**Visit note: mini steering servo for radio-controlled models**

The customer makes radio-control components. They want a small position-controlled servo to steer 1/12 scale cars and move control surfaces on model aircraft. Their present one is too weak for the new cars. They need 20,000 a year.

**What it must do**
- Stall torque: 0.54 N m at 7.4 V and 0.46 N m at 6.0 V. That is a rod pull of 54 N on a 10 mm horn, or 27 N (2.7 kg) at 20 mm.
- No-load speed: 667°/s at 7.4 V.
- Travel: 60° each way from neutral.
- Hold 0.15 N m continuously, and survive a few seconds of stall when a wheel jams.
- Lost motion at the horn: 1.2° at most.
- Draw 11 W at most at 7.4 V. Commands come as pulses or over a serial bus.

**What it must fit**
- Room in the car, lead excluded: 56 × 17 × 36 mm. Mass: 27 g at most.
- Upright mounting: four rubber grommets with 4.2 mm necks, for a 2 mm plate, on 43.4 × 7.6 mm. They seat 18.6 mm above the underside.
- Flat mounting: M3 screws 43.7 mm apart, 10.8 mm from the underside, with 2 mm of adjustment each way.
- Output axis: 6.4 mm from the middle of the mounting pattern, toward the lead.
- Existing horns: Futaba 25-tooth spline, 6 mm, with a 2.6 mm tapping screw.
- Three-core lead with a Futaba J plug, 2.54 mm pitch.

**Conditions**
Dry running only, but in humid summers. Racers change damaged gears at the track with a small screwdriver.

**Cost**
The aim is €25 ex works, with tooling spread over three years. They build on their own benches with hand presses, and would rather pay once for tools than for labour on every unit.

**Design reasoning**

Heights are from the underside. "Along" runs toward the lead end.

## 1. One ratio satisfies both torque and speed

I take a 12 × 12 mm coreless motor: 7.4 V, 4.7 Ω, 21,000 rpm, 5.05 mN m at stall. Limited to 1.42 A, it gives 4.55 mN m. With four meshes at about 93% each, 75% reaches the horn. A winding with 5% more turns of thinner wire would need only 1.35 A for that, but at 6.0 V it would bring 0.45 to 0.46 N m to the horn, perhaps just short.

- Torque needs at least 0.54 / (0.00455 × 0.75) = 158 : 1.
- Speed allows at most 21,000 × 6 / 667 = 189 : 1.

I choose 42/7 × 34/8 × 32/10 × 20/10 = 163 : 1. That gives 0.56 N m, and 772°/s before drag.

Three stages would save a gear, but each would need about 5.5 : 1. A 10-tooth last pinion then needs a 55-tooth wheel. At a 12 mm pitch diameter its module is 0.22 instead of 0.6, and root stress rises 2.7 times at the same face width.

## 2. Folding the gears between the mounting holes

Even a 17 mm wide case can't hold two 12 mm wheels side by side, so the axes lie in a row. The grommet holes leave 43.4 − 4.2 = 39.2 mm for the body. Five separate axes need 3 × 7.25 + 9 = 30.75 mm, plus the motor's radius, the output wheel's radius and two walls: about 45 mm.

I fold the train onto two pins. The first and third gears share the middle pin. The second gear turns directly above the motor, on a tower that hoods the motor pinion. Motor and output are then 16.25 mm apart, and the body is 35.5 mm long.

## 3. Teeth that carry 90 N

At stall the last mesh carries 0.54 / 0.006 = 90 N. The meshes before it carry about 51, 17 and 4.3 N, so face widths fall from 3.9 to 3.5, 1.8 and 0.9 mm.

Machined metal gears would be stronger. The price aim decides for moulded ones, since each compound gear leaves the mould finished.

- **Output, third and second gears:** PA6-GF30. I estimate root stresses of up to 94 MPa, still to be tested. Acetal fails at about 65 MPa.
- **First gear:** acetal, for its low friction at 3,500 rpm. Its estimated 40 MPa is within reach.
- **Motor pinion:** brass. Only 0.39 mm of wall is left round its press-fit bore.

The 25° teeth have shifted pinions and rounded roots.

## 4. Holding the shaft against the rod

The bearings are 10.2 mm apart. With the rod pulling at the spline's tip, in the worst direction for each bearing, they carry:

- Upper: (99 × 3.05 + 54 × 16.25) / 10.2 = 116 N.
- Lower: (99 × 7.15 + 54 × 6.05) / 10.2 = 101 N.

A plain upper bush with friction of 0.15 would lose 116 × 0.15 × 3 = 52 N mm, a tenth of the output. I use ball bearings: 6 × 10 × 2.5 mm in the top cover and 4 × 8 × 2 mm inside the output gear, on a hollow post. As a plain tube at the deck, the post sees 101 × 2.35 / 5.9 = 40 MPa.

## 5. Pins located by two mouldings

The third gear loads the middle pin with 90 + 51 = 141 N. Spread along the gear's bore, this bends the 1.5 mm pin to about 640 MPa. Hardened 100Cr6 takes that: it stands about 700 MPa of reversing load, and only stalls come near. At 1.2 mm it would be about 1,250 MPa, too much for a load that reverses.

Both pins are pressed into the middle case and slip into the top cover. Their spacing may differ by 0.04 mm between corrected mouldings, and two round sockets leave only 0.01 mm. The 1.2 mm end pin therefore gets a slot with 0.065 mm of room each way along the row. Tooth thrust always pushes the pin to the slot's far end, so it is still located under load.

## 6. A case split above the deck

Two lengthwise half shells would cut every bearing seat and pin socket in two. Three stacked mouldings keep each one whole. The middle case carries motor, sensor, pins and post on one 0.8 mm deck. Both covers locate on lips, and four 1.6 × 22 mm screws from below clamp the stack.

The top cover has forked ears for the grommets. The middle case has slotted lugs for the M3 screws. Dry use lets me leave out seals.

## 7. Feedback, stops and current

A 5 kΩ potentiometer under the deck sends its split shaft up through the post. The output gear's slot squeezes it by 0.05 mm, so it adds no play. A magnetic sensor wouldn't wear, but the price aim favours the potentiometer.

A lug on the output gear meets shoulders in the cover at ±90°, well beyond the 60° commanded. At stall it presses with 0.54 / 0.0059 = 92 N.

The board carries a microcontroller, an H-bridge and a shunt. Its firmware, which isn't in the model yet, is to limit each pulse to 1.42 A, and cut a lasting overload back to 0.47 A.

## 8. Wires that allow soldering

The lead leaves through an elastomer relief, squeezed between middle case and bottom cover. Two motor wires and three sensor wires lie in loops, so the board can be soldered 8 mm clear of the case. No wire crosses a moving joint.

## Making

- **Case, PA6-GF30, injection moulded:** straight pull for the covers, two side slides for the middle case's lugs; 0.6° draft.
- **Gears, three-plate moulds:** the compound gears have three pin gates sunk 0.2 mm below the wheel face. Wheel, pinion and bore are formed in one plate, so they run true.
- **Motor pinion:** turned, reamed, then hobbed on its bore.
- **Pins:** cut, hardened and ground.
- **Strain relief:** moulded TPE.
- **Label and board cushion:** die-cut.
- **Board:** four-layer FR4, all components on top.
- **Bought:** motor, potentiometer, bearings, screws, lead with plug.

## Assembly

1. Fit the wired potentiometer under the deck with its screw.
2. Press the pinion onto the motor shaft, backing the shaft through the end cap. Glue the wired motor into its pocket; its bush sets the centre distance.
3. Lower the first gear beside the tower, slide it 0.52 mm under the hood, and press in both pins.
4. Press on the lower bearing. Add the output gear with its lug toward the lead, then the second and third gears, and grease them.
5. Press the upper bearing into the top cover and lower it on.
6. Thread the relief onto the lead, solder the board, then tuck both in.
7. Fit the bottom cover with its cushion, and drive the screws.
8. Calibrate, test and apply the label.

For service, removing the screws and top cover frees the output, third and second gears. The bottom cover is loose then too, so the stack must be held together.

## Check against the brief

- **0.54 N m at 7.4 V:** 0.56 calculated; efficiency to be tested.
- **0.46 N m at 6.0 V:** 0.47 calculated. With about 0.3 Ω in lead and bridge, the motor draws 6.0 / (4.7 + 0.3) = 1.20 A; at 3.2 mN m per ampere that gives 0.00384 × 163 × 0.75 = 0.47 N m. That is 2% to spare on an assumed efficiency, so to be tested.
- **667°/s:** 772 before drag; to be tested.
- **54 N at 10 mm, 27 N at 20 mm:** both equal 0.54 N m; to be tested with it.
- **±60°:** met; stops at ±90°.
- **0.15 N m held:** needs 0.38 A, or 0.7 W in the winding; temperature to be tested.
- **Brief stall:** to be tested. Damp nylon has about 107 MPa against the estimated 94, so stalls must stay short and rare. The winding takes 1.42² × 4.7 = 9.5 W, which heats the 1.2 g rotor by about 20 K a second; the cut-back's delay has to be set by that.
- **Lost motion, 1.2°:** tooth backlash gives 0.5°. With pin play and the slot I estimate up to 1.0°; to be tested.
- **11 W:** 7.4 × (1.42 + 0.01) = 10.6 W with the logic. The current limit may come out only 0.05 A high, so its tolerance is still to be worked out.
- **Commands:** pulses and serial bus share the white core; firmware to be tested.
- **Size:** met; 50.6 × 15.0 × 32.5 mm, in 56 × 17 × 36.
- **Mass:** met; 24 g of 27.
- **Mountings, axis, spline and plug:** met; 4.2 mm holes on 43.4 × 7.6 mm at 18.6 mm, slots 43.7 mm apart at 10.8 mm with (7.8 − 3.2) / 2 = 2.3 mm each way, axis at 6.4 mm, 25 teeth on 5.98 mm, contacts at 2.54 mm.
- **Dry use:** met; it isn't water resistant.
- **Humid summers:** not shown. The nylon's strength is counted damp, but it also swells; the effect on backlash, bearing seats and pin sockets must be known before the moulds are cut.
- **Gear change by screwdriver:** met for the output, third and second gears, missed for the first gear and the motor pinion. The pressed middle pin and lower bearing hold the one; the other is pressed on the glued-in motor. To free the first gear, the middle pin must slip into the middle case, and the lower bearing must come off the post by hand. A plain slip fit there would let its inner ring turn and wear the post, so a hold that a screwdriver can undo has to be worked out, and lost motion with it. A question for the customer: may the brass pinion be a workshop job, changed together with the motor? If not, a motor that unscrews and unplugs has to be worked out; the model doesn't have one.
- **€25:** not costed; that must be done before release, with the tools spread over 60,000 servos. Moulded gears and case, and the potentiometer, serve it.

The other weak spot is a full-speed run into a stop. I estimate 0.99 N m there. That is about 170 MPa at the tooth roots, beyond damp nylon, so the firmware is to clip every command at 60°, 30° short of the stops. A failed potentiometer could still send the lug into them. That stays open: the firmware needs a way to notice the fault and cut the motor in time.

The model that follows still has the pressed pin and bearing. Both hold up its release, as their fits are cut into the moulds.

design.py (build123d, millimetres) builds the pieces and their assembly, and ends with product, the parts list, where each made piece names the folder of its shop programs. Its other words: bodies: what moves as one, the first standing still; joins: how the copies of a body hold; joints: a tree, each at 0 in the pose drawn; stops: copies that meet at the end of a range; couples: gears, screws, belts and cables; cables: drawn only; order: each copy with the way it comes from, and how far; show: about six seconds of the product at work; yearly: how many are made in a year; spec: the ratings, loads, sizes and flows of such a product; drives: what moves each axis; tools: tool points with their payload. Part 1 of 2:

FILE: design.py
"""Mini digital servo for radio-controlled models: coreless motor, brass pinion, four resin gears, potentiometer feedback.

x runs across the case, y along it toward the cable end, z up the output shaft from the underside.
"""
from collections import namedtuple
from math import acos, atan, cos, degrees, hypot, pi, radians, sin, tan

from build123d import *


# Case
LENGTH, WIDTH, HEIGHT = 35.5, 15, 28.6
CORNER_R = 1.5
LOW_SEAM, SEAM = 2.3, 16
DRAFT = 0.6
WALL, FLOOR, DECK, DECK_Z = 0.85, 0.8, 0.8, 13.9  # the gear deck is sunk below the seam
RIB, INSIDE_R = 0.8, 0.3
LIP, LIP_PLAY, LIP_L = 0.8, 0.05, 1.5  # the lips that locate the covers
LEAD_IN, SMALL_LEAD_IN, TOOTH_BREAK = 0.3, 0.15, 0.1
# After trial shots the moulds' teeth, seats and centres are corrected to 0.02, and the pins of bores and sockets to 0.01.
# Each pressed bearing and pin lies against a shoulder.
PRESS, SLIP, END_PLAY = 0.04, 0.02, 0.05
SLOPE = tan(radians(DRAFT))
ROOM_X, ROOM_Y = WIDTH / 2 - WALL, LENGTH / 2 - WALL
UNDER_DECK = DECK_Z - DECK

# Top cover: shoulders along the sides, a raised table with a lower nose, and the boss round the shaft
SHOULDER_Z, SHOULDER_Y, SHOULDER_STEP_Y, SHOULDER_STEP_Z = 27.7, 9.6, -10.2, 26.9
SHOULDER_FRONT_Z, SHOULDER_REAR_Z = 24.5, 25
TABLE_W, TABLE_Z, TABLE_FOOT_Z, TABLE_DRAFT = 13, 28.2, 24.3, 3
TABLE_FRONT_Y, TABLE_REAR_Y, TABLE_REAR_FOOT_Y = -11.3, 13.8, 16
NOSE_Z, NOSE_Y, NOSE_FOOT_Y = 27.9, -14.2, -16.8
BOSS_D, SHAFT_HOLE_D = 12.4, 6.3
EDGE_R, SHOULDER_R, TABLE_R, EAR_ROOT_R = 0.2, 0.3, 0.5, 0.3
LABEL_W, LABEL_L, LABEL_T, LABEL_Y, LABEL_R, LABEL_PLAY, LABEL_RECESS = 11.8, 7.4, 0.15, -7, 0.3, 0.1, 0.2
ROOF, ROOF_Z, VAULT_W, CEILING_FRONT_Y, RIB_SETBACK = 1.1, 27, 11, -7.4, 0.4

# Ears for upright mounting, lugs for flat mounting
EAR_W, EAR_STEP_Y = 14.5, 16.5  # the ears' sides run on down to the seam, and end in a step
EAR_SPAN, EAR_Z, EAR_T, EAR_R = 49.7, 18.6, 2, 1
EAR_HOLE_D, EAR_PITCH_X, EAR_PITCH_Y, EAR_MOUTH = 4.2, 7.6, 43.4, 2.5
LUG_SPAN, LUGS_W, LUG_Z, LUG_T, LUG_CHAMFER = 50.6, 14.7, 5.8, 1.9, 1
SLOT_W, SLOT_L, SLOT_PITCH, SLOT_Z = 3.2, 7.8, 43.7, 10.8

# Case screws and the bottom cover's corners
SCREW_X, SCREW_Y = 5.8, 16.05
NOTCH_R, NOTCH_H, BOTTOM_BEVEL = 1.35, 0.9, 0.2
HEAD_D, HEAD_H, HEAD_R = 2.5, 0.7, 0.3
SCREW_D, SCREW_L, SCREW_PITCH, SCREW_POINT, RECESS_W = 1.6, 22, 0.5, 0.6, 0.4
SCREW_HOLE_D, PILOT_D, PILOT_DEPTH, COLUMN_R = 1.7, 1.3, 7.5, 1.7

# Gear train, greased; the meshes count from the motor. shift: the pinion's, in modules; the wheel's makes up the centre distance.
# thicker: tooth thickness in modules that the pinion takes from the wheel. Backlash is least where it shows at the horn
Mesh = namedtuple("Mesh", "module pinion wheel centres face shift thicker backlash")
PIN_CENTRES, OUTPUT_CENTRES = 7.25, 9
MESH_1 = Mesh(0.3, 7, 42, PIN_CENTRES, 0.9, 0.35, 0.15, 0.04)  # 4.3 N at stall
MESH_2 = Mesh(0.35, 8, 34, PIN_CENTRES, 1.8, 0.4, 0.15, 0.04)  # 17 N
MESH_3 = Mesh(0.35, 10, 32, PIN_CENTRES, 3.5, 0.15, -0.05, 0.03)  # 51 N
MESH_4 = Mesh(0.6, 10, 20, OUTPUT_CENTRES, 3.9, 0.2, -0.05, 0.03)  # 90 N
PRESSURE_ANGLE, ADDENDUM, DEDENDUM, HOB_DEDENDUM = 25, 0.95, 1.15, 1.25  # the last three in modules
GEAR_GAP, THRUST_PLAY = 0.3, 0.1  # between wheels that overlap, and over the second and the output gear
HUB_D, HUB_H = 3, 0.1  # thrust faces of the compound gears
GATE_ROOM, DIMPLE_D, GATES, GATE_CIRCLE_R = 0.2, 1.2, 3, 4  # gate scars lie this far behind a gear's face
# The pins are pressed into the middle case and slip into the top cover; the gears run on them
MIDDLE_PIN_D, MIDDLE_PIN_L, END_PIN_D, END_PIN_L = 1.5, 16, 1.2, 11
PIN_PRESS, PIN_SLIP, PIN_PLAY, PIN_TOP_Z, PIN_END_PLAY = 0.01, 0.01, 0.02, 27, 0.2
END_PIN_FLOAT = 0.06  # each way along the line of centres, in the top cover's slot
MIDDLE_BOSS_D, END_BOSS_D, BOSS_REACH = 4, 3, 1.2  # the cover's middle boss reaches down into the third wheel
TOWER_D, TOWER_Z, TOWER_FOOT_D, HOOD_D = 4.6, 18, 8, 2.6  # carries the end pin over the motor pinion
HAT_D, HAT_WALL, STEM_D, STEM_HUB_D = 6.6, 0.8, 4.6, 2.6  # the second gear's crown, the stem under its pinion and the hub on it
GUSSET_L, GUSSET_H = 0.8, 0.3  # the stem ends in a cone that backs the pinion's teeth, and the third wheel is bevelled to match
OUTPUT_Y = 6.4
MIDDLE_Y = OUTPUT_Y - OUTPUT_CENTRES
MOTOR_Y = MIDDLE_Y - PIN_CENTRES
WHEEL_1_Z = DECK_Z + END_PLAY + HUB_H
WHEEL_2_Z = HOOD_Z = LOWER_BEARING_Z = WHEEL_1_Z + MESH_1.face + GEAR_GAP
WHEEL_4_Z = LOWER_BEARING_Z + GATE_ROOM
PINION_4_Z = WHEEL_2_Z + MESH_2.face + GEAR_GAP
WHEEL_4_H = PINION_4_Z + MESH_4.face - WHEEL_4_Z  # its teeth run on down round the lower bearing
WHEEL_3_Z = PINION_4_Z + MESH_4.face + GEAR_GAP
SEAT_Z = WHEEL_3_Z + MESH_3.face + GEAR_GAP / 2  # underside of the top cover's bearing housing and end boss
MIDDLE_SEAT_Z = SEAT_Z - BOSS_REACH

# Output shaft. Futaba spline: 25 teeth, 6 across, for a 2.6 tapping screw
SPLINE_TEETH, SPLINE_D, SPLINE_ROOT_D, SPLINE_FLANK, SPLINE_TOP_Z = 25, 5.98, 5.5, 45, 32.5
HORN_HOLE_D, DISH_D, DISH_DEPTH = 2, 3.2, 0.1
HORN_HOLE_DEPTH, COLLAR_D, COLLAR_ANGLE = 8, 6.9, 60  # the collar is a sector, which never meets the third wheel
TRAVEL = 90  # each way from neutral to the hard stops; commands are clipped at 60
STOP_ANGLE, STOP_H = 27, 3.5  # half the lug's width, which stands each of its faces on a tooth, and its height
STOP_REACH, STOP_TAIL, STOP_ROOT_R = 4, 7, 0.5  # the shoulders end this far from the shaft, and run out along the wall
BRIDGE_L = 7  # ties the bearing's housing and the shoulders to the walls
UPPER_BEARING, LOWER_BEARING = (6, 10, 2.5), (4, 8, 2)  # MR106 and MR84: bore, outside, width
RING, BALL_D, BALL_PITCH, CAGE, RELIEF = 0.5, 1.3, 2.5, 0.3, 0.1
POST_SHOULDER_D, POST_FLAT, POST_FOOT_D = 5, 1.2, 8  # shoulder and foot are cut back to let the first gear in
FIRST_GEAR_SLIDE = 0.52  # it goes in this far toward the post, and then slides under the tower's hood

# Motor
VOLTS, MOTOR_OHMS = 7.4, 4.7
MOTOR_D, MOTOR_L, MOTOR_SHELL, MOTOR_PLAY = 12, 12, 0.6, 0.06  # the play is for glue; 0.3 is left over the floor
PILOT_BUSH_D, PILOT_BUSH_H, PILOT_PLAY = 3, 0.6, 0.01  # motor and potentiometer are centred in the deck by their bushes
MOTOR_CAP_T, BRUSH_L = 1, 4
MAGNET_D, MAGNET_L, BUSH_L, AIR_GAP, COMMUTATOR_D, CUP_BASE = 9, 7, 1.5, 0.2, 2, 0.8
MOTOR_SHAFT_D, MOTOR_SHAFT_L = 0.8, 2
MOTOR_TAG_X, MOTOR_TAG_Y, TAG_W, TAG_T = 4.2, 5.2, 1, 0.3  # the tags stand out of the end cap's side, toward the board
SADDLE_W, SADDLE_DEPTH, BULKHEAD_T, BULKHEAD_DEPTH = 4, 7, 1.8, 4
PINION_L, PINION_PRESS = 1.25, 0.02  # pressed on until flush with the shaft's end
PINION_Z = UNDER_DECK + MOTOR_SHAFT_L - PINION_L

# Potentiometer
POT_D, POT_H, POT_FLAT, POT_PLAY, POT_SEAT_DEPTH = 11, 4.5, 4.6, 0.1, 3
POT_ROTOR_D, POT_SHELL = 8, 1.2
POT_SHAFT_D, POT_TANG, POT_SLIT_W, POT_SLIT_L = 2, 1.5, 0.5, 6  # a split shaft with two flats
POT_SOCKET_DEPTH, POT_SQUEEZE = 3, 0.05  # the output gear's slot squeezes the prongs, so that they drive without play
POT_TAG_PITCH, POT_TAG_X, POT_TAG_L = 2.5, 3.8, 1.5
POT_SCREW_Y, POT_SCREW_L, POT_SCREW_HEAD_D, POT_BOSS_D = OUTPUT_Y + 7.3, 3.5, 5, 3.5

# Control board and the places of its wire holes
BOARD_W, BOARD_L, BOARD_T, BOARD_R, BOARD_Y, BOARD_Z = 12.8, 17, 0.8, 0.5, 5.8, 2.3
BOARD_RIBS_Y, BOARD_GRIP = (-1, 12.2), 0.6
LEAD_PAD_PITCH, LEAD_PAD_Y = 1.7, 12.4
MOTOR_PAD_X, MOTOR_PAD_Y = 1.1, -1.5
POT_PAD_PITCH, POT_PAD_X = 1.7, 4.7
MOTOR_WIRE_D, ARCH_Z, POT_WIRE_D, LOOP_R, LOOP_X, LOOP_Z = 0.7, 6.3, 0.6, 1.8, -3, 4.6
CUSHION_W, CUSHION_L, CUSHION_T, CUSHION_R = 7, 10, 2, 1  # foam, squeezed 25%: it holds the board against the ribs

# Lead, strain relief and plug. Futaba J plug: three contacts at 2.54, keyed on the signal side
CORE_D, LEAD_Z = 1, 3.7
FLANGE_H, FLANGE_L, FLANGE_R, FLANGE_EDGE_R, TAIL_L = 3, 1.2, 0.6, 0.3, 1.8
NECK_H = 2.2
NECK_W, NECK_R, FLANGE_W, INNER_FLANGE_L, RELIEF_GROOVE = 4.2, 0.3, 6, 0.8, 0.9
NOTCH_GAP = 1.8  # case and cover squeeze the neck 18%, so that it grips the lead
PLUG_W, PLUG_L, PLUG_T, PLUG_PITCH, PLUG_KEY_W, PLUG_KEY_T = 7.9, 14, 2.7, 2.54, 1, 0.7
CRIMP_W, CRIMP_L, SOCKET_W, SOCKET_L, LATCH_W, LATCH_L, LATCH_DEPTH, LATCH_Y = 1.7, 3, 1, 6, 1.5, 3, 0.5, -10
PLUG_X, PLUG_Y = -14, 7
LEAD_BEND_R, LEAD_TURN_Y, LEAD_DROP, LEAD_FAN = 5, 26.5, 0.25, 10

CORNERS = [(sx * SCREW_X, sy * SCREW_Y) for sx in (-1, 1) for sy in (-1, 1)]
STANDING = (Align.CENTER, Align.CENTER, Align.MIN)
HANGING = (Align.CENTER, Align.CENTER, Align.MAX)


def outline(plane, *points):
    with BuildSketch(plane) as sketch:
        with BuildLine():
            Polyline(*points, close=True)
        make_face()
    return sketch.sketch


def half_section(*points, y=0):
    """Radius and height of a round feature about the upright axis at y."""
    return outline(Plane.XZ.offset(-y), *points)


def upright(y):
    return Axis((0, y, 0), (0, 0, 1))


def bore(d, mouth, end, lead_in=LEAD_IN, y=0):
    """Half section of a bore with a lead-in at its mouth."""
    step = lead_in if end > mouth else -lead_in
    return half_section((0, mouth), (d / 2 + lead_in, mouth), (d / 2, mouth + step), (d / 2, end), (0, end), y=y)


def edge_break(d, z, size):
    """Half section that chamfers a round end: a top end if size is positive, else a bottom end."""
    return half_section((d / 2 - abs(size), z), (d / 2 + abs(size), z), (d / 2 + abs(size), z - 2 * size))


def polar(radius, angle):
    return radius * cos(angle), radius * sin(angle)


def room(z, column_r=COLUMN_R):
    """The inside of the case at a seam, with a column for the screw in each corner."""
    with BuildSketch(Plane.XY.offset(z)) as sketch:
        Rectangle(2 * ROOM_X, 2 * ROOM_Y)
        with GridLocations(2 * (SCREW_X + column_r), 2 * (SCREW_Y + column_r), 2, 2):
            RectangleRounded(4 * column_r, 4 * column_r, column_r, mode=Mode.SUBTRACT)
        fillet([v for v in sketch.vertices() if abs(v.X) > ROOM_X - SLIP or abs(v.Y) > ROOM_Y - SLIP], INSIDE_R)
    return sketch.sketch


def core(z, top):
    """The room from a seam up, narrowing with the draft."""
    with BuildPart() as part:
        extrude(room(z), amount=top - z)
        draft(part.faces().filter_by(Axis.Z, reverse=True), Plane.XY.offset(z), DRAFT)
        fillet(part.edges().group_by(Axis.Z)[-1], INSIDE_R / 2)
    return part.part


def flatted(z, d, flat):
    """A round section with a flat toward the motor end."""
    with BuildSketch(Plane.XY.offset(z)) as sketch:
        Circle(d / 2)
        with Locations((0, flat - d / 2)):
            Rectangle(d, d, align=(Align.CENTER, Align.MAX), mode=Mode.SUBTRACT)
    return sketch.sketch


def tang(z, d, across):
    """A round section between two flats."""
    with BuildSketch(Plane.XY.offset(z)) as sketch:
        Circle(d / 2)
        Rectangle(d, across, mode=Mode.INTERSECT)
    return sketch.sketch


def sector(z, radius, angle):
    """A sector that reaches angle to each side of the way to the cable end."""
    left, right = radians(90 + angle), radians(90 - angle)
    with BuildSketch(Plane.XY.offset(z)) as sketch:
        with BuildLine():
            Polyline(polar(radius, left), (0, 0), polar(radius, right))
            ThreePointArc(polar(radius, right), (0, radius), polar(radius, left))
        make_face()
    return sketch.sketch


def teeth(z, mesh, count, shift, thicker, first, dedendum=DEDENDUM):
    """Involute teeth; the first points at the angle first. Each root is one round, tangent to both flanks, and clears the mating tips."""
    module, pressure, step = mesh.module, radians(PRESSURE_ANGLE), 2 * pi / count
    pitch = module * count / 2
    base, tip, root = pitch * cos(pressure), pitch + module * (ADDENDUM + shift), pitch - module * (dedendum - shift)
    involute = lambda angle: tan(angle) - angle
    slant = lambda r: acos(min(1, base / r))
    half = lambda r: (pi / 2 + 2 * shift * tan(pressure) + thicker - mesh.backlash / module / 2) / count + involute(pressure) - involute(slant(r))

    def bottom(r):
        """The radius that the round reaches if it leaves the flanks at r."""
        gap = step / 2 - half(r)
        return r * (cos(gap) - sin(gap) * tan(pi / 4 - (gap + slant(r)) / 2))

    foot = min((root + module * k / 100 for k in range(100)), key=lambda r: abs(bottom(r) - root))
    flank = [foot + (tip - foot) * (k / 5) ** 1.5 for k in range(6)]
    with BuildSketch(Plane.XY.offset(z)) as sketch:
        with BuildLine():
            for k in range(count):
                at = radians(first) + k * step
                Spline(*[polar(r, at - half(r)) for r in flank])
                Line(polar(tip, at - half(tip)), polar(tip, at + half(tip)))
                Spline(*[polar(r, at + half(r)) for r in flank])
                ThreePointArc(polar(foot, at + half(foot)), polar(root, at + step / 2), polar(foot, at + step - half(foot)))
        make_face()
    return sketch.sketch


def wheel_shift(mesh):
    return mesh.centres / mesh.module - (mesh.pinion + mesh.wheel) / 2 - mesh.shift


def pinion(z, mesh, toward, dedendum=DEDENDUM):
    """A mesh's pinion, with a tooth toward its wheel."""
    return teeth(z, mesh, mesh.pinion, mesh.shift, mesh.thicker, toward, dedendum)


def wheel(z, mesh, toward):
    """A mesh's wheel, with a gap toward its pinion."""
    return teeth(z, mesh, mesh.wheel, wheel_shift(mesh), -mesh.thicker, toward + 180 / mesh.wheel)


def pinion_tip_d(mesh):
    return mesh.module * (mesh.pinion + 2 * (ADDENDUM + mesh.shift))


def wheel_tip_d(mesh):
    return mesh.module * (mesh.wheel + 2 * (ADDENDUM + wheel_shift(mesh)))


def make_top_cover():
    end, seat_r = LENGTH / 2, (UPPER_BEARING[1] - PRESS) / 2
    seat_top, stop_face = SEAT_Z + UPPER_BEARING[2], radians(90 - TRAVEL - STOP_ANGLE)
    with BuildPart() as table:
        extrude(outline(Plane.YZ, (NOSE_FOOT_Y, TABLE_FOOT_Z), (NOSE_Y, NOSE_Z), (TABLE_FRONT_Y, NOSE_Z), (TABLE_FRONT_Y, TABLE_Z),
                        (TABLE_REAR_Y, TABLE_Z), (TABLE_REAR_FOOT_Y, TABLE_FOOT_Z)), amount=WIDTH / 2, both=True)
        foot = TABLE_W / 2 + (TABLE_Z - TABLE_FOOT_Z) * tan(radians(TABLE_DRAFT))
        extrude(outline(Plane.XZ, (-foot, TABLE_FOOT_Z), (foot, TABLE_FOOT_Z), (TABLE_W / 2, TABLE_Z), (-TABLE_W / 2, TABLE_Z)),
                amount=end, both=True, mode=Mode.INTERSECT)
        fillet([e for e in table.edges() if TABLE_FOOT_Z + SLIP < e.center().Z < NOSE_Z - SLIP], TABLE_R)
        fillet([e for e in table.edges() if e.center().Z > NOSE_Z - SLIP and abs(e.center().Y - TABLE_FRONT_Y) > SLIP], EDGE_R)
    with BuildPart() as hollow:
        # The ceiling follows the shoulders, and rises to a vault under the table
        extrude(outline(Plane.YZ, (-end, SEAM), (-end, SHOULDER_FRONT_Z - ROOF), (CEILING_FRONT_Y, SHOULDER_Z - ROOF),
                        (SHOULDER_Y, SHOULDER_Z - ROOF), (end, SHOULDER_REAR_Z - ROOF), (end, SEAM)), amount=WIDTH / 2, both=True)
        extrude(outline(Plane.YZ, (NOSE_FOOT_Y + ROOF / 2, TABLE_FOOT_Z - ROOF), (NOSE_Y + ROOF / 2, ROOF_Z),
                        (TABLE_REAR_Y - ROOF / 2, ROOF_Z), (TABLE_REAR_FOOT_Y - ROOF / 2, TABLE_FOOT_Z - ROOF)), amount=VAULT_W / 2, both=True)
        add(core(SEAM, TABLE_Z), mode=Mode.INTERSECT)
    with BuildPart() as stop:
        # A stop shoulder with its buttress; its face leans as the lug's does
        (inner_x, inner_y), wall_x = polar(seat_r + LEAD_IN + 2 * END_PLAY, stop_face), ROOM_X + WALL / 4
        foot = Plane((0, OUTPUT_Y, WHEEL_3_Z))
        extrude(outline(foot, (inner_x, inner_y), (inner_x, -STOP_REACH), (wall_x, -STOP_TAIL), (wall_x, wall_x * tan(stop_face))),
                amount=ROOF_Z - WHEEL_3_Z + RIB_SETBACK, dir=(0, 0, 1))
        draft(stop.faces().filter_by(Axis.Z, reverse=True), foot, -DRAFT)
    with BuildPart() as cover:
        # Shell with its shoulders
        with BuildSketch(Plane.XY.offset(EAR_Z)) as plan:
            RectangleRounded(WIDTH, LENGTH, CORNER_R)
        extrude(amount=TABLE_Z - EAR_Z, taper=DRAFT)
        extrude(plan.sketch, amount=SEAM - EAR_Z)
        extrude(outline(Plane.YZ, (-end, SEAM), (-end, SHOULDER_FRONT_Z), (SHOULDER_STEP_Y, SHOULDER_STEP_Z), (-SHOULDER_Y, SHOULDER_Z),
                        (SHOULDER_Y, SHOULDER_Z), (end, SHOULDER_REAR_Z), (end, SEAM)), amount=WIDTH, both=True, mode=Mode.INTERSECT)
        tops = [face for face in cover.faces() if face.normal_at().Z > 2 * SLOPE]
        fillet([e for face in tops for e in face.edges() if abs(e.center().X) > 1 or abs(e.center().Y) > end - 1], SHOULDER_R)
        # Table, boss and the label's recess
        add(table.part)
        revolve(half_section((0, NOSE_Z), (BOSS_D / 2, NOSE_Z), (BOSS_D / 2, HEIGHT), (0, HEIGHT), y=OUTPUT_Y), upright(OUTPUT_Y))
        fillet(cover.edges().group_by(Axis.Z)[-1], EDGE_R)
        with BuildSketch(Plane.XY.offset(TABLE_Z)):
            with Locations((0, LABEL_Y)):
                RectangleRounded(LABEL_W + 2 * LABEL_PLAY, LABEL_L + 2 * LABEL_PLAY, LABEL_R)
        extrude(amount=-LABEL_RECESS, mode=Mode.SUBTRACT)
        # Forked ears: four holes, open toward the tips, for rubber grommets
        with BuildSketch(Plane.XY.offset(EAR_Z)):
            RectangleRounded(EAR_W, EAR_SPAN, EAR_R)
            with GridLocations(EAR_PITCH_X, EAR_PITCH_Y, 2, 2):
                Circle(EAR_HOLE_D / 2, mode=Mode.SUBTRACT)
            with GridLocations(EAR_PITCH_X, EAR_SPAN, 2, 2):
                Rectangle(EAR_MOUTH, EAR_SPAN - EAR_PITCH_Y, mode=Mode.SUBTRACT)
        extrude(amount=EAR_T)
        roots = [e for e in cover.edges().filter_by(Axis.X) if abs(abs(e.center().Y) - end) < EDGE_R and SEAM < e.center().Z < EAR_Z + 2 * EAR_T]
        fillet(roots, EAR_ROOT_R)
        with BuildSketch(Plane.XY.offset(SEAM)):
            with GridLocations(EAR_W + CORNER_R, 2 * EAR_STEP_Y + CORNER_R, 2, 2):
                Rectangle(CORNER_R, CORNER_R)
        extrude(amount=EAR_Z + EAR_T - SEAM, mode=Mode.SUBTRACT)
        add(hollow.part, mode=Mode.SUBTRACT)
        # Bearing housing and pin bosses, tied to the walls and to each other by ribs
        with BuildSketch(Plane.XY.offset(SEAT_Z)):
            with Locations((0, OUTPUT_Y)):
                Circle(seat_r + WALL)
            with Locations((0, OUTPUT_Y - STOP_REACH)):
                Rectangle(WIDTH - WALL, BRIDGE_L, align=(Align.CENTER, Align.MIN))
            with Locations((0, MOTOR_Y)):
                Circle(END_BOSS_D / 2)
        extrude(amount=ROOF_Z - SEAT_Z + RIB_SETBACK)
        with BuildSketch(Plane.XY.offset(MIDDLE_SEAT_Z)):
            with Locations((0, MIDDLE_Y)):
                Circle(MIDDLE_BOSS_D / 2)
        extrude(amount=ROOF_Z - MIDDLE_SEAT_Z + RIB_SETBACK, taper=-DRAFT)
        with BuildSketch(Plane.XY.offset(SEAT_Z + RIB_SETBACK)):
            with Locations((0, (MOTOR_Y + OUTPUT_Y) / 2)):
                Rectangle(RIB, OUTPUT_Y - MOTOR_Y)
            with Locations((0, MIDDLE_Y)):
                Rectangle(WIDTH - WALL, RIB)
        extrude(amount=ROOF_Z - SEAT_Z)
        # Two shoulders that stop the output gear's lug, rounded where their faces meet the walls
        add([stop.part, stop.part.mirror(Plane.YZ)])
        corners = [Vector(side * ROOM_X, OUTPUT_Y + ROOM_X * tan(stop_face), (WHEEL_3_Z + SEAT_Z) / 2) for side in (-1, 1)]
        fillet([cover.edges().sort_by_distance(corner)[0] for corner in corners], STOP_ROOT_R)
        # The shaft's hole, and the bearing's seat, whose shoulder bears on the outer ring only
        revolve(bore(2 * seat_r, SEAT_Z, seat_top, y=OUTPUT_Y), upright(OUTPUT_Y), mode=Mode.SUBTRACT)
        revolve(half_section((0, seat_top), (seat_r - RING, seat_top), (seat_r - RING, seat_top + RELIEF), (SHAFT_HOLE_D / 2, seat_top + RELIEF),
                             (SHAFT_HOLE_D / 2, HEIGHT), (0, HEIGHT), y=OUTPUT_Y), upright(OUTPUT_Y), mode=Mode.SUBTRACT)
        # A round socket for the middle pin, and a short slot for the end pin, whose far end takes the teeth's thrust
        socket_top = PIN_TOP_Z + PIN_END_PLAY
        revolve(bore(MIDDLE_PIN_D + PIN_SLIP, MIDDLE_SEAT_Z, socket_top, SMALL_LEAD_IN, MIDDLE_Y), upright(MIDDLE_Y), mode=Mode.SUBTRACT)
        with BuildSketch(Plane.XY.offset(SEAT_Z)):
            with Locations((0, MOTOR_Y)):
                SlotCenterToCenter(2 * END_PIN_FLOAT, END_PIN_D + PIN_SLIP, rotation=90)
        extrude(amount=socket_top - SEAT_Z, mode=Mode.SUBTRACT)
        chamfer(cover.edges(Select.LAST).group_by(Axis.Z)[0], SMALL_LEAD_IN)
        # The screws' pilot holes
        with Locations(*[Location((x, y, SEAM), (180, 0, 0)) for x, y in CORNERS]):
            CounterSinkHole(PILOT_D / 2, PILOT_D / 2 + LEAD_IN, PILOT_DEPTH)
    return cover.part


def make_middle_case():
    height, end = SEAM - LOW_SEAM, LENGTH / 2
    lug_x, lug_lean = LUGS_W / 2 - LUG_T, (SEAM - LUG_Z) * SLOPE
    post_r, post_top = (LOWER_BEARING[0] + PRESS) / 2, LOWER_BEARING_Z + LOWER_BEARING[2]
    middle_pin_z, end_pin_z = PIN_TOP_Z - MIDDLE_PIN_L, PIN_TOP_Z - END_PIN_L
    with BuildPart() as lugs:
        with BuildSketch(Plane.YZ) as side:
            with Locations((0, (LUG_Z + SEAM) / 2)):
                Rectangle(LUG_SPAN, SEAM - LUG_Z)
            chamfer(side.vertices(), LUG_CHAMFER)
            with Locations((-SLOT_PITCH / 2, SLOT_Z), (SLOT_PITCH / 2, SLOT_Z)):
                SlotOverall(SLOT_L, SLOT_W, rotation=90, mode=Mode.SUBTRACT)
        extrude(amount=LUGS_W / 2, both=True)
        extrude(outline(Plane.XZ, (-lug_x, LUG_Z), (lug_x, LUG_Z), (lug_x + lug_lean, SEAM), (-lug_x - lug_lean, SEAM)),
                amount=LUG_SPAN, both=True, mode=Mode.SUBTRACT)
        outer_faces = lugs.faces().sort_by(Axis.X)
        fillet([e for face in (outer_faces[0], outer_faces[-1]) for slot in face.inner_wires() for e in slot.edges()], EDGE_R)
    with BuildPart() as case:
        # Shell: the long sides are flat, the ends lean in with the draft
        extrude(outline(Plane.YZ, (-end, LOW_SEAM), (end, LOW_SEAM), (end - height * SLOPE, SEAM), (height * SLOPE - end, SEAM)),
                amount=WIDTH / 2, both=True)
        fillet([e for e in case.edges() if LOW_SEAM + 1 < e.center().Z < SEAM - 1], CORNER_R)
        add(lugs.part)
        add(core(LOW_SEAM, UNDER_DECK), mode=Mode.SUBTRACT)
        # Motor pocket: two saddles, a rib and a bulkhead, which also backs the middle pin's boss
        below = Plane.XY.offset(UNDER_DECK)
        with BuildSketch(below):
            with Locations((0, MOTOR_Y)):
                Rectangle(WIDTH - WALL, SADDLE_W)
                Rectangle(RIB + 2 * SADDLE_DEPTH * SLOPE, MOTOR_Y + end - WALL / 2, align=(Align.CENTER, Align.MAX))
        extrude(amount=-SADDLE_DEPTH, taper=DRAFT)
        with BuildSketch(below):
            with Locations((0, MOTOR_Y + MOTOR_D / 2 + BULKHEAD_T / 3)):
                Rectangle(WIDTH - WALL, BULKHEAD_T)
        extrude(amount=-BULKHEAD_DEPTH, taper=DRAFT)
        revolve(half_section((0, UNDER_DECK), (MIDDLE_BOSS_D / 2, UNDER_DECK), (MIDDLE_BOSS_D / 2, middle_pin_z - RIB), (0, middle_pin_z - RIB),
                             y=MIDDLE_Y), upright(MIDDLE_Y))
        pocket_r, mouth_z = (MOTOR_D + MOTOR_PLAY) / 2, UNDER_DECK - SADDLE_DEPTH
        mouth_r = pocket_r + (SADDLE_DEPTH - LEAD_IN) * SLOPE
        revolve(half_section((0, UNDER_DECK), (pocket_r, UNDER_DECK), (mouth_r, mouth_z + LEAD_IN), (mouth_r + SMALL_LEAD_IN, mouth_z), (0, mouth_z),
                             y=MOTOR_Y), upright(MOTOR_Y), mode=Mode.SUBTRACT)
        # Potentiometer seat: two ribs, a key for its flat, and the boss of its screw
        with BuildSketch(below):
            with Locations((0, OUTPUT_Y)):
                Rectangle(WIDTH - WALL, RIB + POT_PLAY)
            with Locations((0, OUTPUT_Y - POT_FLAT - POT_PLAY / 2 - RIB / 2)):
                Rectangle(WIDTH - WALL, RIB + POT_PLAY)
        extrude(amount=-POT_SEAT_DEPTH, taper=DRAFT)
        with BuildSketch(below):
            with Locations((0, POT_SCREW_Y)):
                Circle(POT_BOSS_D / 2)
                Rectangle(RIB + POT_PLAY, end - WALL / 2 - POT_SCREW_Y, align=(Align.CENTER, Align.MIN))
        extrude(amount=POT_PLAY - POT_H, taper=DRAFT)
        with BuildSketch(below):
            with Locations((0, OUTPUT_Y)):
                add(flatted(0, POT_D + POT_PLAY, POT_D / 2 - POT_FLAT))
        extrude(amount=-POT_H, taper=-DRAFT, mode=Mode.SUBTRACT)
        revolve(bore(PILOT_D, UNDER_DECK - POT_H + POT_PLAY, UNDER_DECK, SMALL_LEAD_IN, POT_SCREW_Y), upright(POT_SCREW_Y), mode=Mode.SUBTRACT)
        # Four ribs that bear on the board
        rib_h = UNDER_DECK - BOARD_Z - BOARD_T
        with BuildSketch(below):
            with Locations(*[(side * (BOARD_W / 2 - BOARD_GRIP / 4), y) for side in (-1, 1) for y in BOARD_RIBS_Y]):
                Rectangle(2 * BOARD_GRIP, RIB + 2 * rib_h * SLOPE)
        extrude(amount=-rib_h, taper=DRAFT)
        # The well above the deck, which leaves the leaning ends their wall, and a foot under each lip
        end_lips = GridLocations(2 * (SCREW_X - COLUMN_R - LIP_PLAY) - LIP_L, 2 * (ROOM_Y - LIP_PLAY) - LIP, 2, 2)
        side_lips = GridLocations(2 * (ROOM_X - LIP_PLAY) - LIP, 2 * (SCREW_Y - COLUMN_R - INSIDE_R) - LIP_L, 2, 2)
        with BuildSketch(Plane.XY.offset(DECK_Z)):
            add(room(0))
            Rectangle(WIDTH, 2 * (ROOM_Y - height * SLOPE), mode=Mode.INTERSECT)
            with Locations(*end_lips):
                Rectangle(LIP_L + 4 * LIP_PLAY, LIP + 4 * LIP_PLAY, mode=Mode.SUBTRACT)
            with Locations(*side_lips):
                Rectangle(LIP + 4 * LIP_PLAY, LIP_L + 4 * LIP_PLAY, mode=Mode.SUBTRACT)
            with GridLocations(2 * ROOM_X, 2 * SCREW_Y, 2, 2):
                Rectangle(2 * (LIP + 3 * LIP_PLAY), 2 * (COLUMN_R + LIP), mode=Mode.SUBTRACT)
        extrude(amount=SEAM - DECK_Z, mode=Mode.SUBTRACT)
        # Eight lips that locate the top cover, clear of the wheels
        with BuildSketch(Plane.XY.offset(SEAM)):
            with Locations(*end_lips):
                RectangleRounded(LIP_L, LIP, INSIDE_R)
            with Locations(*side_lips):
                RectangleRounded(LIP, LIP_L, INSIDE_R)
        extrude(amount=LIP)
        chamfer(case.edges().group_by(Axis.Z)[-1], SMALL_LEAD_IN)
        # The tower's foot, ribbed to three walls under the second wheel
        wheel_room = wheel_tip_d(MESH_1) / 2 + GEAR_GAP
        with BuildSketch(Plane.XY.offset(DECK_Z)):
            with Locations((0, MOTOR_Y)):
                Circle(TOWER_FOOT_D / 2)
                Rectangle(WIDTH - WALL, 2 * RIB)
                Rectangle(2 * RIB, MOTOR_Y + end - WALL / 2, align=(Align.CENTER, Align.MAX))
            with Locations((0, MIDDLE_Y)):
                Circle(wheel_room, mode=Mode.SUBTRACT)
        extrude(amount=WHEEL_2_Z - GEAR_GAP - DECK_Z)
        # Tower over the motor pinion, open toward the first gear; its bore centres the motor's bush
        with BuildSketch(Plane.XY.offset(DECK_Z)):
            with Locations((0, MOTOR_Y)):
                Circle(TOWER_D / 2)
            with Locations((0, MIDDLE_Y)):
                Circle(wheel_room + END_PLAY, mode=Mode.SUBTRACT)
            with Locations((0, MOTOR_Y)):
                Circle(HOOD_D / 2)
        extrude(amount=TOWER_Z - DECK_Z, taper=DRAFT)
        revolve(bore(PILOT_BUSH_D + PILOT_PLAY, UNDER_DECK, HOOD_Z, SMALL_LEAD_IN, MOTOR_Y), upright(MOTOR_Y), mode=Mode.SUBTRACT)
        # The post's foot, ribbed to three walls under the output wheel
        with BuildSketch(Plane.XY.offset(DECK_Z)):
            with Locations((0, OUTPUT_Y)):
                Circle(POST_FOOT_D / 2)
                Rectangle(WIDTH - WALL, 2 * RIB)
                Rectangle(2 * RIB, end - WALL / 2 - OUTPUT_Y, align=(Align.CENTER, Align.MIN))
            with Locations((0, MIDDLE_Y)):
                Circle(wheel_room + FIRST_GEAR_SLIDE, mode=Mode.SUBTRACT)
        extrude(amount=LOWER_BEARING_Z - GEAR_GAP - DECK_Z)
        # Hollow post for the lower bearing, round the potentiometer's shaft
        with BuildSketch(Plane.XY.offset(DECK_Z)):
            with Locations((0, OUTPUT_Y)):
                add(flatted(0, POST_SHOULDER_D, POST_SHOULDER_D / 2 - POST_FLAT))
        extrude(amount=LOWER_BEARING_Z - DECK_Z)
        revolve(half_section((0, DECK_Z), (post_r, DECK_Z), (post_r, post_top - LEAD_IN), (post_r - SMALL_LEAD_IN, post_top), (0, post_top),
                             y=OUTPUT_Y), upright(OUTPUT_Y))
        revolve(bore(POT_SHAFT_D + 2 * POT_PLAY, UNDER_DECK, post_top, y=OUTPUT_Y), upright(OUTPUT_Y), mode=Mode.SUBTRACT)
        revolve(bore(PILOT_BUSH_D + PILOT_PLAY, UNDER_DECK, UNDER_DECK + PILOT_BUSH_H + POT_PLAY, SMALL_LEAD_IN, OUTPUT_Y), upright(OUTPUT_Y),
                mode=Mode.SUBTRACT)
        # Pin sockets, screw holes that taper to the middle, and the notch for the strain relief
        revolve(bore(MIDDLE_PIN_D - PIN_PRESS, DECK_Z, middle_pin_z, SMALL_LEAD_IN, MIDDLE_Y), upright(MIDDLE_Y), mode=Mode.SUBTRACT)
        revolve(bore(END_PIN_D - PIN_PRESS, TOWER_Z, end_pin_z, SMALL_LEAD_IN, MOTOR_Y), upright(MOTOR_Y), mode=Mode.SUBTRACT)
        waist, mouth = SCREW_HOLE_D / 2, SCREW_HOLE_D / 2 + height / 2 * SLOPE
        with Locations(*[(x, y, LOW_SEAM + height / 2) for x, y in CORNERS]):
            Cone(waist, mouth, height / 2, align=STANDING, mode=Mode.SUBTRACT)
            Cone(mouth, waist, height / 2, align=HANGING, mode=Mode.SUBTRACT)
        with Locations((0, end, LOW_SEAM)):
            Box(NECK_W, 4 * WALL, LEAD_Z + NOTCH_GAP / 2 - LOW_SEAM, align=STANDING, mode=Mode.SUBTRACT)
    return case.part


def make_bottom_cover():
    lip_x, lip_y = SCREW_X - COLUMN_R - LIP_PLAY, ROOM_Y - LIP_PLAY - LIP / 2
    side_lip_y = BOARD_Y - BOARD_L / 2 - 2 * LIP_PLAY - LIP_L / 2
    # Middle, width and length of each lip: two at each end, beside motor and lead, and two that also keep the board off the motor
    lips = [*[((sx * (lip_x - LIP / 2), sy * lip_y), LIP, LIP) for sx in (-1, 1) for sy in (-1, 1)],
            *[((side * (ROOM_X - LIP_PLAY - LIP / 2), side_lip_y), LIP, LIP_L) for side in (-1, 1)]]
    with BuildPart() as cover:
        with BuildSketch():
            RectangleRounded(WIDTH, LENGTH, CORNER_R)
        extrude(amount=LOW_SEAM)
        with BuildSketch():
            RectangleRounded(WIDTH - 2 * BOTTOM_BEVEL, LENGTH - 2 * BOTTOM_BEVEL, CORNER_R - BOTTOM_BEVEL)
        extrude(amount=2 * LOW_SEAM, taper=-degrees(atan(BOTTOM_BEVEL / NOTCH_H)), mode=Mode.INTERSECT)
        extrude(room(FLOOR, NOTCH_R + WALL), amount=LOW_SEAM, mode=Mode.SUBTRACT)
        fillet(cover.faces().filter_by(Axis.Z).sort_by(Axis.Z)[1].edges(), INSIDE_R / 2)
        # Corner notches for the screw heads
        with BuildSketch():
            with GridLocations(2 * (SCREW_X + NOTCH_R), 2 * (SCREW_Y + NOTCH_R), 2, 2):
                RectangleRounded(4 * NOTCH_R, 4 * NOTCH_R, NOTCH_R)
        extrude(amount=NOTCH_H, mode=Mode.SUBTRACT)
        with Locations(*[(x, y, LOW_SEAM) for x, y in CORNERS]):
            Hole(SCREW_HOLE_D / 2)
        # Lips that enter the middle case, on feet that are tied to the wall
        with BuildSketch(Plane.XY.offset(LOW_SEAM)):
            for middle, width, length in lips:
                with Locations(middle):
                    RectangleRounded(width, length, INSIDE_R)
        extrude(amount=LIP)
        chamfer(cover.edges().group_by(Axis.Z)[-1], SMALL_LEAD_IN)
        with BuildSketch(Plane.XY.offset(FLOOR)):
            for middle, width, length in lips:
                with Locations(middle):
                    Rectangle(width + 4 * LIP_PLAY, length + 4 * LIP_PLAY)
        extrude(amount=LOW_SEAM - FLOOR)
        # The tongue that shuts the lead's notch
        with Locations((0, LENGTH / 2 - WALL / 2, LOW_SEAM)):
            Box(NECK_W - 2 * LIP_PLAY, WALL, LEAD_Z - NOTCH_GAP / 2 - LOW_SEAM, align=STANDING)
    return cover.part


def serration(z, inset):
    """The spline's section, smaller by inset where it is drafted."""
    step, tip, root = 2 * pi / SPLINE_TEETH, SPLINE_D / 2 - inset, SPLINE_ROOT_D / 2 - inset
    run = (tip - root) * tan(radians(SPLINE_FLANK)) / tip
    land = step / 4 - run / 2
    tooth = ((root, -land - run), (tip, -land), (tip, land), (root, land + run))
    return outline(Plane.XY.offset(z), *[polar(r, k * step + angle) for k in range(SPLINE_TEETH) for r, angle in tooth])


def make_output_gear():
    """Wheel, stop lug, journal and spline in one; z = 0 is the wheel's underside."""
    collar, spline, top = SEAT_Z - THRUST_PLAY - WHEEL_4_Z, HEIGHT - WHEEL_4_Z, SPLINE_TOP_Z - WHEEL_4_Z
    journal_r, seat_d, seat_h = (UPPER_BEARING[0] - SLIP) / 2, LOWER_BEARING[1] + SLIP, LOWER_BEARING[2] - GATE_ROOM
    with BuildPart() as gear:
        extrude(wheel(0, MESH_4, -90), amount=WHEEL_4_H)
        revolve(half_section((0, WHEEL_4_H), (journal_r + (collar - WHEEL_4_H) * SLOPE, WHEEL_4_H), (journal_r, collar), (journal_r, spline), (0, spline)))
        fillet([e for e in gear.edges().filter_by(GeomType.CIRCLE) if abs(e.arc_center.Z - WHEEL_4_H) < SLIP and e.length > COLLAR_D], INSIDE_R)
        loft([serration(spline, 0), serration(top, (top - spline) * SLOPE / sin(radians(SPLINE_FLANK)))], ruled=True)
        revolve(edge_break(SPLINE_D, top, LEAD_IN), mode=Mode.SUBTRACT)
        # The collar under the upper bearing's inner ring, and the stop lug: both toward the cable at neutral
        extrude(sector(WHEEL_4_H, COLLAR_D / 2, COLLAR_ANGLE), amount=collar - WHEEL_4_H, dir=(0, 0, 1), taper=DRAFT)
        extrude(sector(WHEEL_4_H, wheel_tip_d(MESH_4) / 2 - END_PLAY, STOP_ANGLE), amount=STOP_H, dir=(0, 0, 1), taper=DRAFT)
        # Hole for the horn's screw, in a shallow dish
        revolve(bore(DISH_D - DISH_DEPTH, top, top - DISH_DEPTH, DISH_DEPTH / 2), mode=Mode.SUBTRACT)
        with Locations((0, 0, top)):
            Cone(HORN_HOLE_D / 2 - HORN_HOLE_DEPTH * SLOPE, HORN_HOLE_D / 2, HORN_HOLE_DEPTH, align=HANGING, mode=Mode.SUBTRACT)
        # Seat of the lower bearing
        revolve(bore(seat_d, 0, seat_h), mode=Mode.SUBTRACT)
        with Locations((0, 0, seat_h)):
            Cylinder(seat_d / 2 - RING, RELIEF, align=STANDING, mode=Mode.SUBTRACT)
        # The slot that drives the potentiometer: tight on the flats, free along them, and flared so that it turns the shaft into line
        mouth, slot_l, slot_w = seat_h + RELIEF, POT_SHAFT_D + POT_PLAY, POT_TANG - POT_SQUEEZE
        extrude(tang(mouth, slot_l, slot_w), amount=POT_SOCKET_DEPTH, mode=Mode.SUBTRACT)
        loft([tang(mouth, slot_l + 2 * LEAD_IN, slot_w + 2 * LEAD_IN), tang(mouth + 2 * LEAD_IN, slot_l, slot_w)], ruled=True, mode=Mode.SUBTRACT)
    return gear.part


def running_bore(pin_d, bottom, top):
    """Half section of a compound gear's bore, with a lead-in at both ends."""
    r, c = (pin_d + PIN_PLAY) / 2, TOOTH_BREAK
    return half_section((0, bottom), (r + c, bottom), (r, bottom + c), (r, top - c), (r + c, top), (0, top))


def gate_dimples(z):
    """Three dimples in a wheel's face, which hide the scars of its pin gates."""
    with BuildPart() as dimples:
        with Locations((0, 0, z)):
            with PolarLocations(GATE_CIRCLE_R, GATES):
                Cylinder(DIMPLE_D / 2, 2 * GATE_ROOM)
    return dimples.part


def make_first_gear():
    """z = 0 is the wheel's underside. The third gear stands on the pinion's end, above the second wheel."""
    bottom, top = -HUB_H, PINION_4_Z - END_PLAY - WHEEL_1_Z
    with BuildPart() as gear:
        extrude(wheel(0, MESH_1, -90), amount=MESH_1.face)
        extrude(pinion(MESH_1.face, MESH_2, -90), amount=top - MESH_1.face)
        revolve(edge_break(pinion_tip_d(MESH_2), top, TOOTH_BREAK), mode=Mode.SUBTRACT)
        Cylinder(HUB_D / 2, HUB_H, align=HANGING)
        revolve(running_bore(MIDDLE_PIN_D, bottom, top), mode=Mode.SUBTRACT)
        add(gate_dimples(0), mode=Mode.SUBTRACT)
    return gear.part


def make_second_gear():
    """A hat over the tower, with the wheel as its brim and the pinion on a stem; z = 0 is the wheel's underside."""
    bottom, top, brim = TOWER_Z + END_PLAY - WHEEL_2_Z, SEAT_Z - THRUST_PLAY - WHEEL_2_Z, MESH_2.face
    ceiling, stem = bottom + HUB_H, WHEEL_3_Z - GEAR_GAP - WHEEL_2_Z
    crown, hollow_r = ceiling + HAT_WALL, HAT_D / 2 - HAT_WALL
    stem_foot = STEM_D / 2 + (stem - crown) * SLOPE
    with BuildPart() as gear:
        extrude(wheel(0, MESH_2, 90), amount=brim)
        revolve(half_section((0, brim), (HAT_D / 2 + (crown - brim) * SLOPE, brim), (HAT_D / 2, crown - LEAD_IN), (HAT_D / 2 - LEAD_IN, crown),
                             (stem_foot + LEAD_IN, crown), (stem_foot, crown + LEAD_IN), (STEM_D / 2, stem),
                             (STEM_D / 2 - GUSSET_L, stem + GUSSET_H), (0, stem + GUSSET_H)))
        fillet([e for e in gear.edges().filter_by(GeomType.CIRCLE) if abs(e.arc_center.Z - brim) < SLIP and e.length > HAT_D], INSIDE_R / 2)
        extrude(pinion(stem, MESH_3, 90), amount=top - HUB_H - stem)
        revolve(edge_break(pinion_tip_d(MESH_3), top - HUB_H, SMALL_LEAD_IN), mode=Mode.SUBTRACT)
        with Locations((0, 0, top)):
            Cylinder(STEM_HUB_D / 2, HUB_H, align=HANGING)
        revolve(half_section((0, 0), (hollow_r + LEAD_IN, 0), (hollow_r + ceiling * SLOPE, LEAD_IN), (hollow_r, ceiling), (0, ceiling)), mode=Mode.SUBTRACT)
        fillet([e for e in gear.edges().filter_by(GeomType.CIRCLE) if abs(e.arc_center.Z - ceiling) < SLIP], INSIDE_R)
        with Locations((0, 0, ceiling)):
            Cylinder(HUB_D / 2, HUB_H, align=HANGING)
        revolve(running_bore(END_PIN_D, bottom, top), mode=Mode.SUBTRACT)
        add(gate_dimples(0), mode=Mode.SUBTRACT)
    return gear.part


def make_third_gear():
    """The wheel lies on top, hollowed for the cover's boss, and the pinion points down; z = 0 is the pinion's end."""
    wheel_z, top = WHEEL_3_Z - PINION_4_Z, MIDDLE_SEAT_Z - END_PLAY - PINION_4_Z
    face, tip, hollow_r = wheel_z + MESH_3.face, wheel_tip_d(MESH_3) / 2, MIDDLE_BOSS_D / 2 + GEAR_GAP
    with BuildPart() as gear:
        extrude(pinion(0, MESH_4, 90), amount=wheel_z)
        revolve(edge_break(pinion_tip_d(MESH_4), 0, -SMALL_LEAD_IN), mode=Mode.SUBTRACT)
        extrude(wheel(wheel_z, MESH_3, -90), amount=MESH_3.face)
        revolve(half_section((tip - GUSSET_L, wheel_z), (tip + GUSSET_L, wheel_z), (tip + GUSSET_L, wheel_z + 2 * GUSSET_H)), mode=Mode.SUBTRACT)
        revolve(half_section((0, top), (HUB_D / 2, top), (HUB_D / 2, top - HUB_H), (hollow_r, top - HUB_H), (hollow_r + LEAD_IN, face), (0, face)),
                mode=Mode.SUBTRACT)
        revolve(running_bore(MIDDLE_PIN_D, 0, top), mode=Mode.SUBTRACT)
        add(gate_dimples(face), mode=Mode.SUBTRACT)
    return gear.part


def make_motor_pinion():
    """Brass, pressed on the plain motor shaft; z = 0 is the end toward the motor."""
    with BuildPart() as gear:
        extrude(pinion(0, MESH_1, 90, HOB_DEDENDUM), amount=PINION_L)
        revolve(edge_break(pinion_tip_d(MESH_1), 0, -TOOTH_BREAK), mode=Mode.SUBTRACT)
        revolve(bore(MOTOR_SHAFT_D - PINION_PRESS, 0, PINION_L, TOOTH_BREAK), mode=Mode.SUBTRACT)
    return gear.part


def pin(d, length):
    with BuildPart() as part:
        Cylinder(d / 2, length, align=STANDING)
        chamfer(part.edges().filter_by(GeomType.CIRCLE), SMALL_LEAD_IN)
    return part.part


def make_middle_pin():
    return pin(MIDDLE_PIN_D, MIDDLE_PIN_L)


def make_end_pin():
    return pin(END_PIN_D, END_PIN_L)


def make_strain_relief():
    """The origin lies on the lead, in the outer face of the end wall."""
    with BuildPart() as relief:
        for y, length in ((0, FLANGE_L), (-RELIEF_GROOVE - INNER_FLANGE_L, INNER_FLANGE_L)):
            with BuildSketch(Plane.XZ.offset(-y)):
                RectangleRounded(FLANGE_W, FLANGE_H, FLANGE_R)
            extrude(amount=-length)
        fillet(relief.edges().group_by(Axis.Y)[-1], FLANGE_EDGE_R)
        with BuildSketch(Plane.XZ.offset(RELIEF_GROOVE)):
            RectangleRounded(NECK_W, NECK_H, NECK_R)
        extrude(amount=-(RELIEF_GROOVE + FLANGE_L + TAIL_L))
        with BuildSketch(Plane.XZ):
            SlotOverall(3 * CORE_D, CORE_D)
        extrude(amount=FLANGE_L + TAIL_L, both=True, mode=Mode.SUBTRACT)
    return relief.part


def make_label():
    with BuildPart() as label:
        with BuildSketch():
            RectangleRounded(LABEL_W, LABEL_L, LABEL_R)
        extrude(amount=LABEL_T)
    return label.part


def make_control_board():
    with BuildPart() as board:
        with BuildSketch():
            RectangleRounded(BOARD_W, BOARD_L, BOARD_R)
        extrude(amount=BOARD_T)
    return board.part

def make_board_cushion():
    with BuildPart() as cushion:
        with BuildSketch():
            RectangleRounded(CUSHION_W, CUSHION_L, CUSHION_R)
        extrude(amount=CUSHION_T)
    return cushion.part


def make_motor_stator():
    """Steel can with its pilot bush, the magnet on a tube inside it, and the end cap with brushes and tags; z = 0 is the front face.
    The shaft's rear end shows in the cap, where it is backed up while the pinion is pressed on."""
    can, shell, bush, magnet, shaft = MOTOR_D / 2, MOTOR_D / 2 - MOTOR_SHELL, PILOT_BUSH_D / 2, MAGNET_D / 2, (MOTOR_SHAFT_D + SLIP) / 2
    magnet_end, cap = -BUSH_L - MAGNET_L, MOTOR_CAP_T - MOTOR_L
    with BuildPart() as stator:
        revolve(half_section((shaft, PILOT_BUSH_H), (bush - TOOTH_BREAK, PILOT_BUSH_H), (bush, PILOT_BUSH_H - TOOTH_BREAK), (bush, 0),
                             (can - LEAD_IN, 0), (can, -LEAD_IN), (can, -MOTOR_L), (shaft, -MOTOR_L), (shaft, cap),
                             (shell, cap), (shell, -MOTOR_SHELL), (bush, -MOTOR_SHELL), (bush, -BUSH_L), (magnet, -BUSH_L), (magnet, magnet_end),
                             (shaft, magnet_end), (shaft, magnet_end + BUSH_L), (2 * shaft, magnet_end + BUSH_L), (2 * shaft, -BUSH_L), (shaft, -BUSH_L)))
        with Locations(*[(side * (COMMUTATOR_D + TAG_T + SLIP) / 2, 0, cap) for side in (-1, 1)]):
            Box(TAG_T, BRUSH_L, TAG_W, align=STANDING)
        with Locations(*[(side * MOTOR_TAG_X, MOTOR_TAG_Y + TAG_W / 2, cap) for side in (-1, 1)]):
            Box(TAG_W, 3 * TAG_W, TAG_T, align=(Align.CENTER, Align.MAX, Align.MAX))
    return stator.part


def make_motor_rotor():
    """Shaft, commutator and the self-supporting copper cup."""
    shaft, inner, outer = MOTOR_SHAFT_D / 2, MAGNET_D / 2 + AIR_GAP, MOTOR_D / 2 - MOTOR_SHELL - AIR_GAP
    hub, foot = -BUSH_L - MAGNET_L - END_PLAY, MOTOR_CAP_T - MOTOR_L + SLIP
    with BuildPart() as rotor:
        revolve(half_section((0, MOTOR_SHAFT_L), (shaft - TOOTH_BREAK, MOTOR_SHAFT_L), (shaft, MOTOR_SHAFT_L - TOOTH_BREAK), (shaft, hub), (inner, hub),
                             (inner, -MOTOR_SHELL - 2 * AIR_GAP), (outer, -MOTOR_SHELL - 2 * AIR_GAP), (outer, hub - CUP_BASE), (COMMUTATOR_D / 2, hub - CUP_BASE),
                             (COMMUTATOR_D / 2, foot), (shaft, foot), (shaft, AIR_GAP - MOTOR_L), (0, AIR_GAP - MOTOR_L)))
    return rotor.part


def make_potentiometer():
    """Housing with its pilot bush, the track and three tags; z = 0 is the face that bears on the deck."""
    with BuildPart() as pot:
        extrude(flatted(0, POT_D, POT_D / 2 - POT_FLAT), amount=-POT_H)
        chamfer(pot.edges().group_by(Axis.Z)[-1], LEAD_IN)
        Cylinder(PILOT_BUSH_D / 2, PILOT_BUSH_H, align=STANDING)
        chamfer(pot.edges().group_by(Axis.Z)[-1], TOOTH_BREAK)
        shaft, chamber = (POT_SHAFT_D + SLIP) / 2, POT_ROTOR_D / 2 + AIR_GAP
        revolve(half_section((0, PILOT_BUSH_H), (shaft, PILOT_BUSH_H), (shaft, -POT_SHELL), (chamber, -POT_SHELL), (chamber, POT_SHELL - POT_H),
                             (0, POT_SHELL - POT_H)), mode=Mode.SUBTRACT)
        with Locations(*[(POT_TAG_X, k * POT_TAG_PITCH, -POT_H) for k in (-1, 0, 1)]):
            Box(TAG_T, TAG_W, POT_TAG_L, align=HANGING)
    return pot.part


def make_potentiometer_shaft():
    """Split shaft with two flats and a wedge point, and the disc that carries the wiper."""
    socket = LOWER_BEARING_Z + LOWER_BEARING[2] + RELIEF - UNDER_DECK
    r, top, disc, track = POT_SHAFT_D / 2, socket + POT_SOCKET_DEPTH - LEAD_IN, -POT_SHELL - SLIP, POT_SHELL - POT_H + SLIP
    flat = POT_TANG / 2
    with BuildPart() as shaft:
        revolve(half_section((0, top), (r - SMALL_LEAD_IN, top), (r, top - SMALL_LEAD_IN), (r, disc), (POT_ROTOR_D / 2, disc),
                             (POT_ROTOR_D / 2, disc - POT_SHELL), (r, disc - POT_SHELL), (r, track), (0, track)))
        with Locations((TAG_W - POT_ROTOR_D / 2, 0, track)):
            Box(TAG_W, TAG_T, POT_SHELL, align=STANDING)
        for side in (-1, 1):
            extrude(outline(Plane.YZ, (side * (flat - SMALL_LEAD_IN), top), (side * flat, top - LEAD_IN), (side * flat, socket - LEAD_IN),
                            (side * POT_SHAFT_D, socket - LEAD_IN), (side * POT_SHAFT_D, top)), amount=POT_SHAFT_D, both=True, mode=Mode.SUBTRACT)
        with Locations((0, 0, top)):
            Box(2 * POT_SHAFT_D, POT_SLIT_W, POT_SLIT_L, align=HANGING, mode=Mode.SUBTRACT)
    return shaft.part


def inner_ring(d, outside, width):
    """A ball bearing's inner ring, with its balls in their cage."""
    track = (d + outside) / 4
    with BuildPart() as ring:
        revolve(half_section((d / 2, 0), (d / 2 + RING, 0), (d / 2 + RING, width), (d / 2, width)))
        with BuildSketch(Plane.XZ):
            with Locations((track, width / 2)):
                Rectangle(CAGE, CAGE)
        revolve()
        with Locations((0, 0, width / 2)):
            with PolarLocations(track, int(2 * pi * track / BALL_PITCH)):
                Sphere(BALL_D / 2)
    return ring.part


def outer_ring(d, outside, width):
    with BuildPart() as ring:
        revolve(half_section((outside / 2 - RING, 0), (outside / 2, 0), (outside / 2, width), (outside / 2 - RING, width)))
        with Locations((0, 0, width / 2)):
            Torus((d + outside) / 4, BALL_D / 2 + SLIP, mode=Mode.SUBTRACT)
    return ring.part


def make_upper_inner_ring():
    return inner_ring(*UPPER_BEARING)


def make_upper_outer_ring():
    return outer_ring(*UPPER_BEARING)


def make_lower_inner_ring():
    return inner_ring(*LOWER_BEARING)


def make_lower_outer_ring():
    return outer_ring(*LOWER_BEARING)


def screw(length, head_d):
    """Miniature tapping screw with a low pan head and a size 0 cross recess."""
    r = SCREW_D / 2
    with BuildPart() as part:
        revolve(half_section((0, -length), (r - SCREW_POINT / 2, -length), (r, SCREW_POINT - length), (r, 0), (head_d / 2, 0), (head_d / 2, HEAD_H), (0, HEAD_H)))
        fillet(part.edges().group_by(Axis.Z)[-1], HEAD_R)
        for plane in (Plane.XZ, Plane.YZ):
            extrude(outline(plane, (-r, HEAD_H), (r, HEAD_H), (r / 3, 0), (-r / 3, 0)), amount=RECESS_W / 2, both=True, mode=Mode.SUBTRACT)
    return part.part


def make_case_screw():
    return screw(SCREW_L, HEAD_D)


def make_potentiometer_screw():
    return screw(POT_SCREW_L, POT_SCREW_HEAD_D)


def make_plug():
    """The cores enter at y = 0; the contacts face -y."""
    contacts = [(k * PLUG_PITCH, PLUG_T / 2) for k in (-1, 0, 1)]
    with BuildPart() as plug:
        with BuildSketch(Plane.XZ):
            Rectangle(PLUG_W, PLUG_T, align=(Align.CENTER, Align.MIN))
            with Locations((PLUG_W / 2, PLUG_T)):
                Rectangle(PLUG_KEY_W, PLUG_KEY_T, align=(Align.MIN, Align.MAX))
        extrude(amount=PLUG_L)
        for y, side, depth in ((0, CRIMP_W, CRIMP_L), (PLUG_L, SOCKET_W, -SOCKET_L)):
            with BuildSketch(Plane.XZ.offset(y)):
                with Locations(*contacts):
                    Rectangle(side, side)
            extrude(amount=depth, mode=Mode.SUBTRACT)
        # Windows over the contacts' latches
        with Locations(*[(x, LATCH_Y, PLUG_T) for x, _ in contacts]):
            Box(LATCH_W, LATCH_L, LATCH_DEPTH, align=HANGING, mode=Mode.SUBTRACT)
    return plug.part
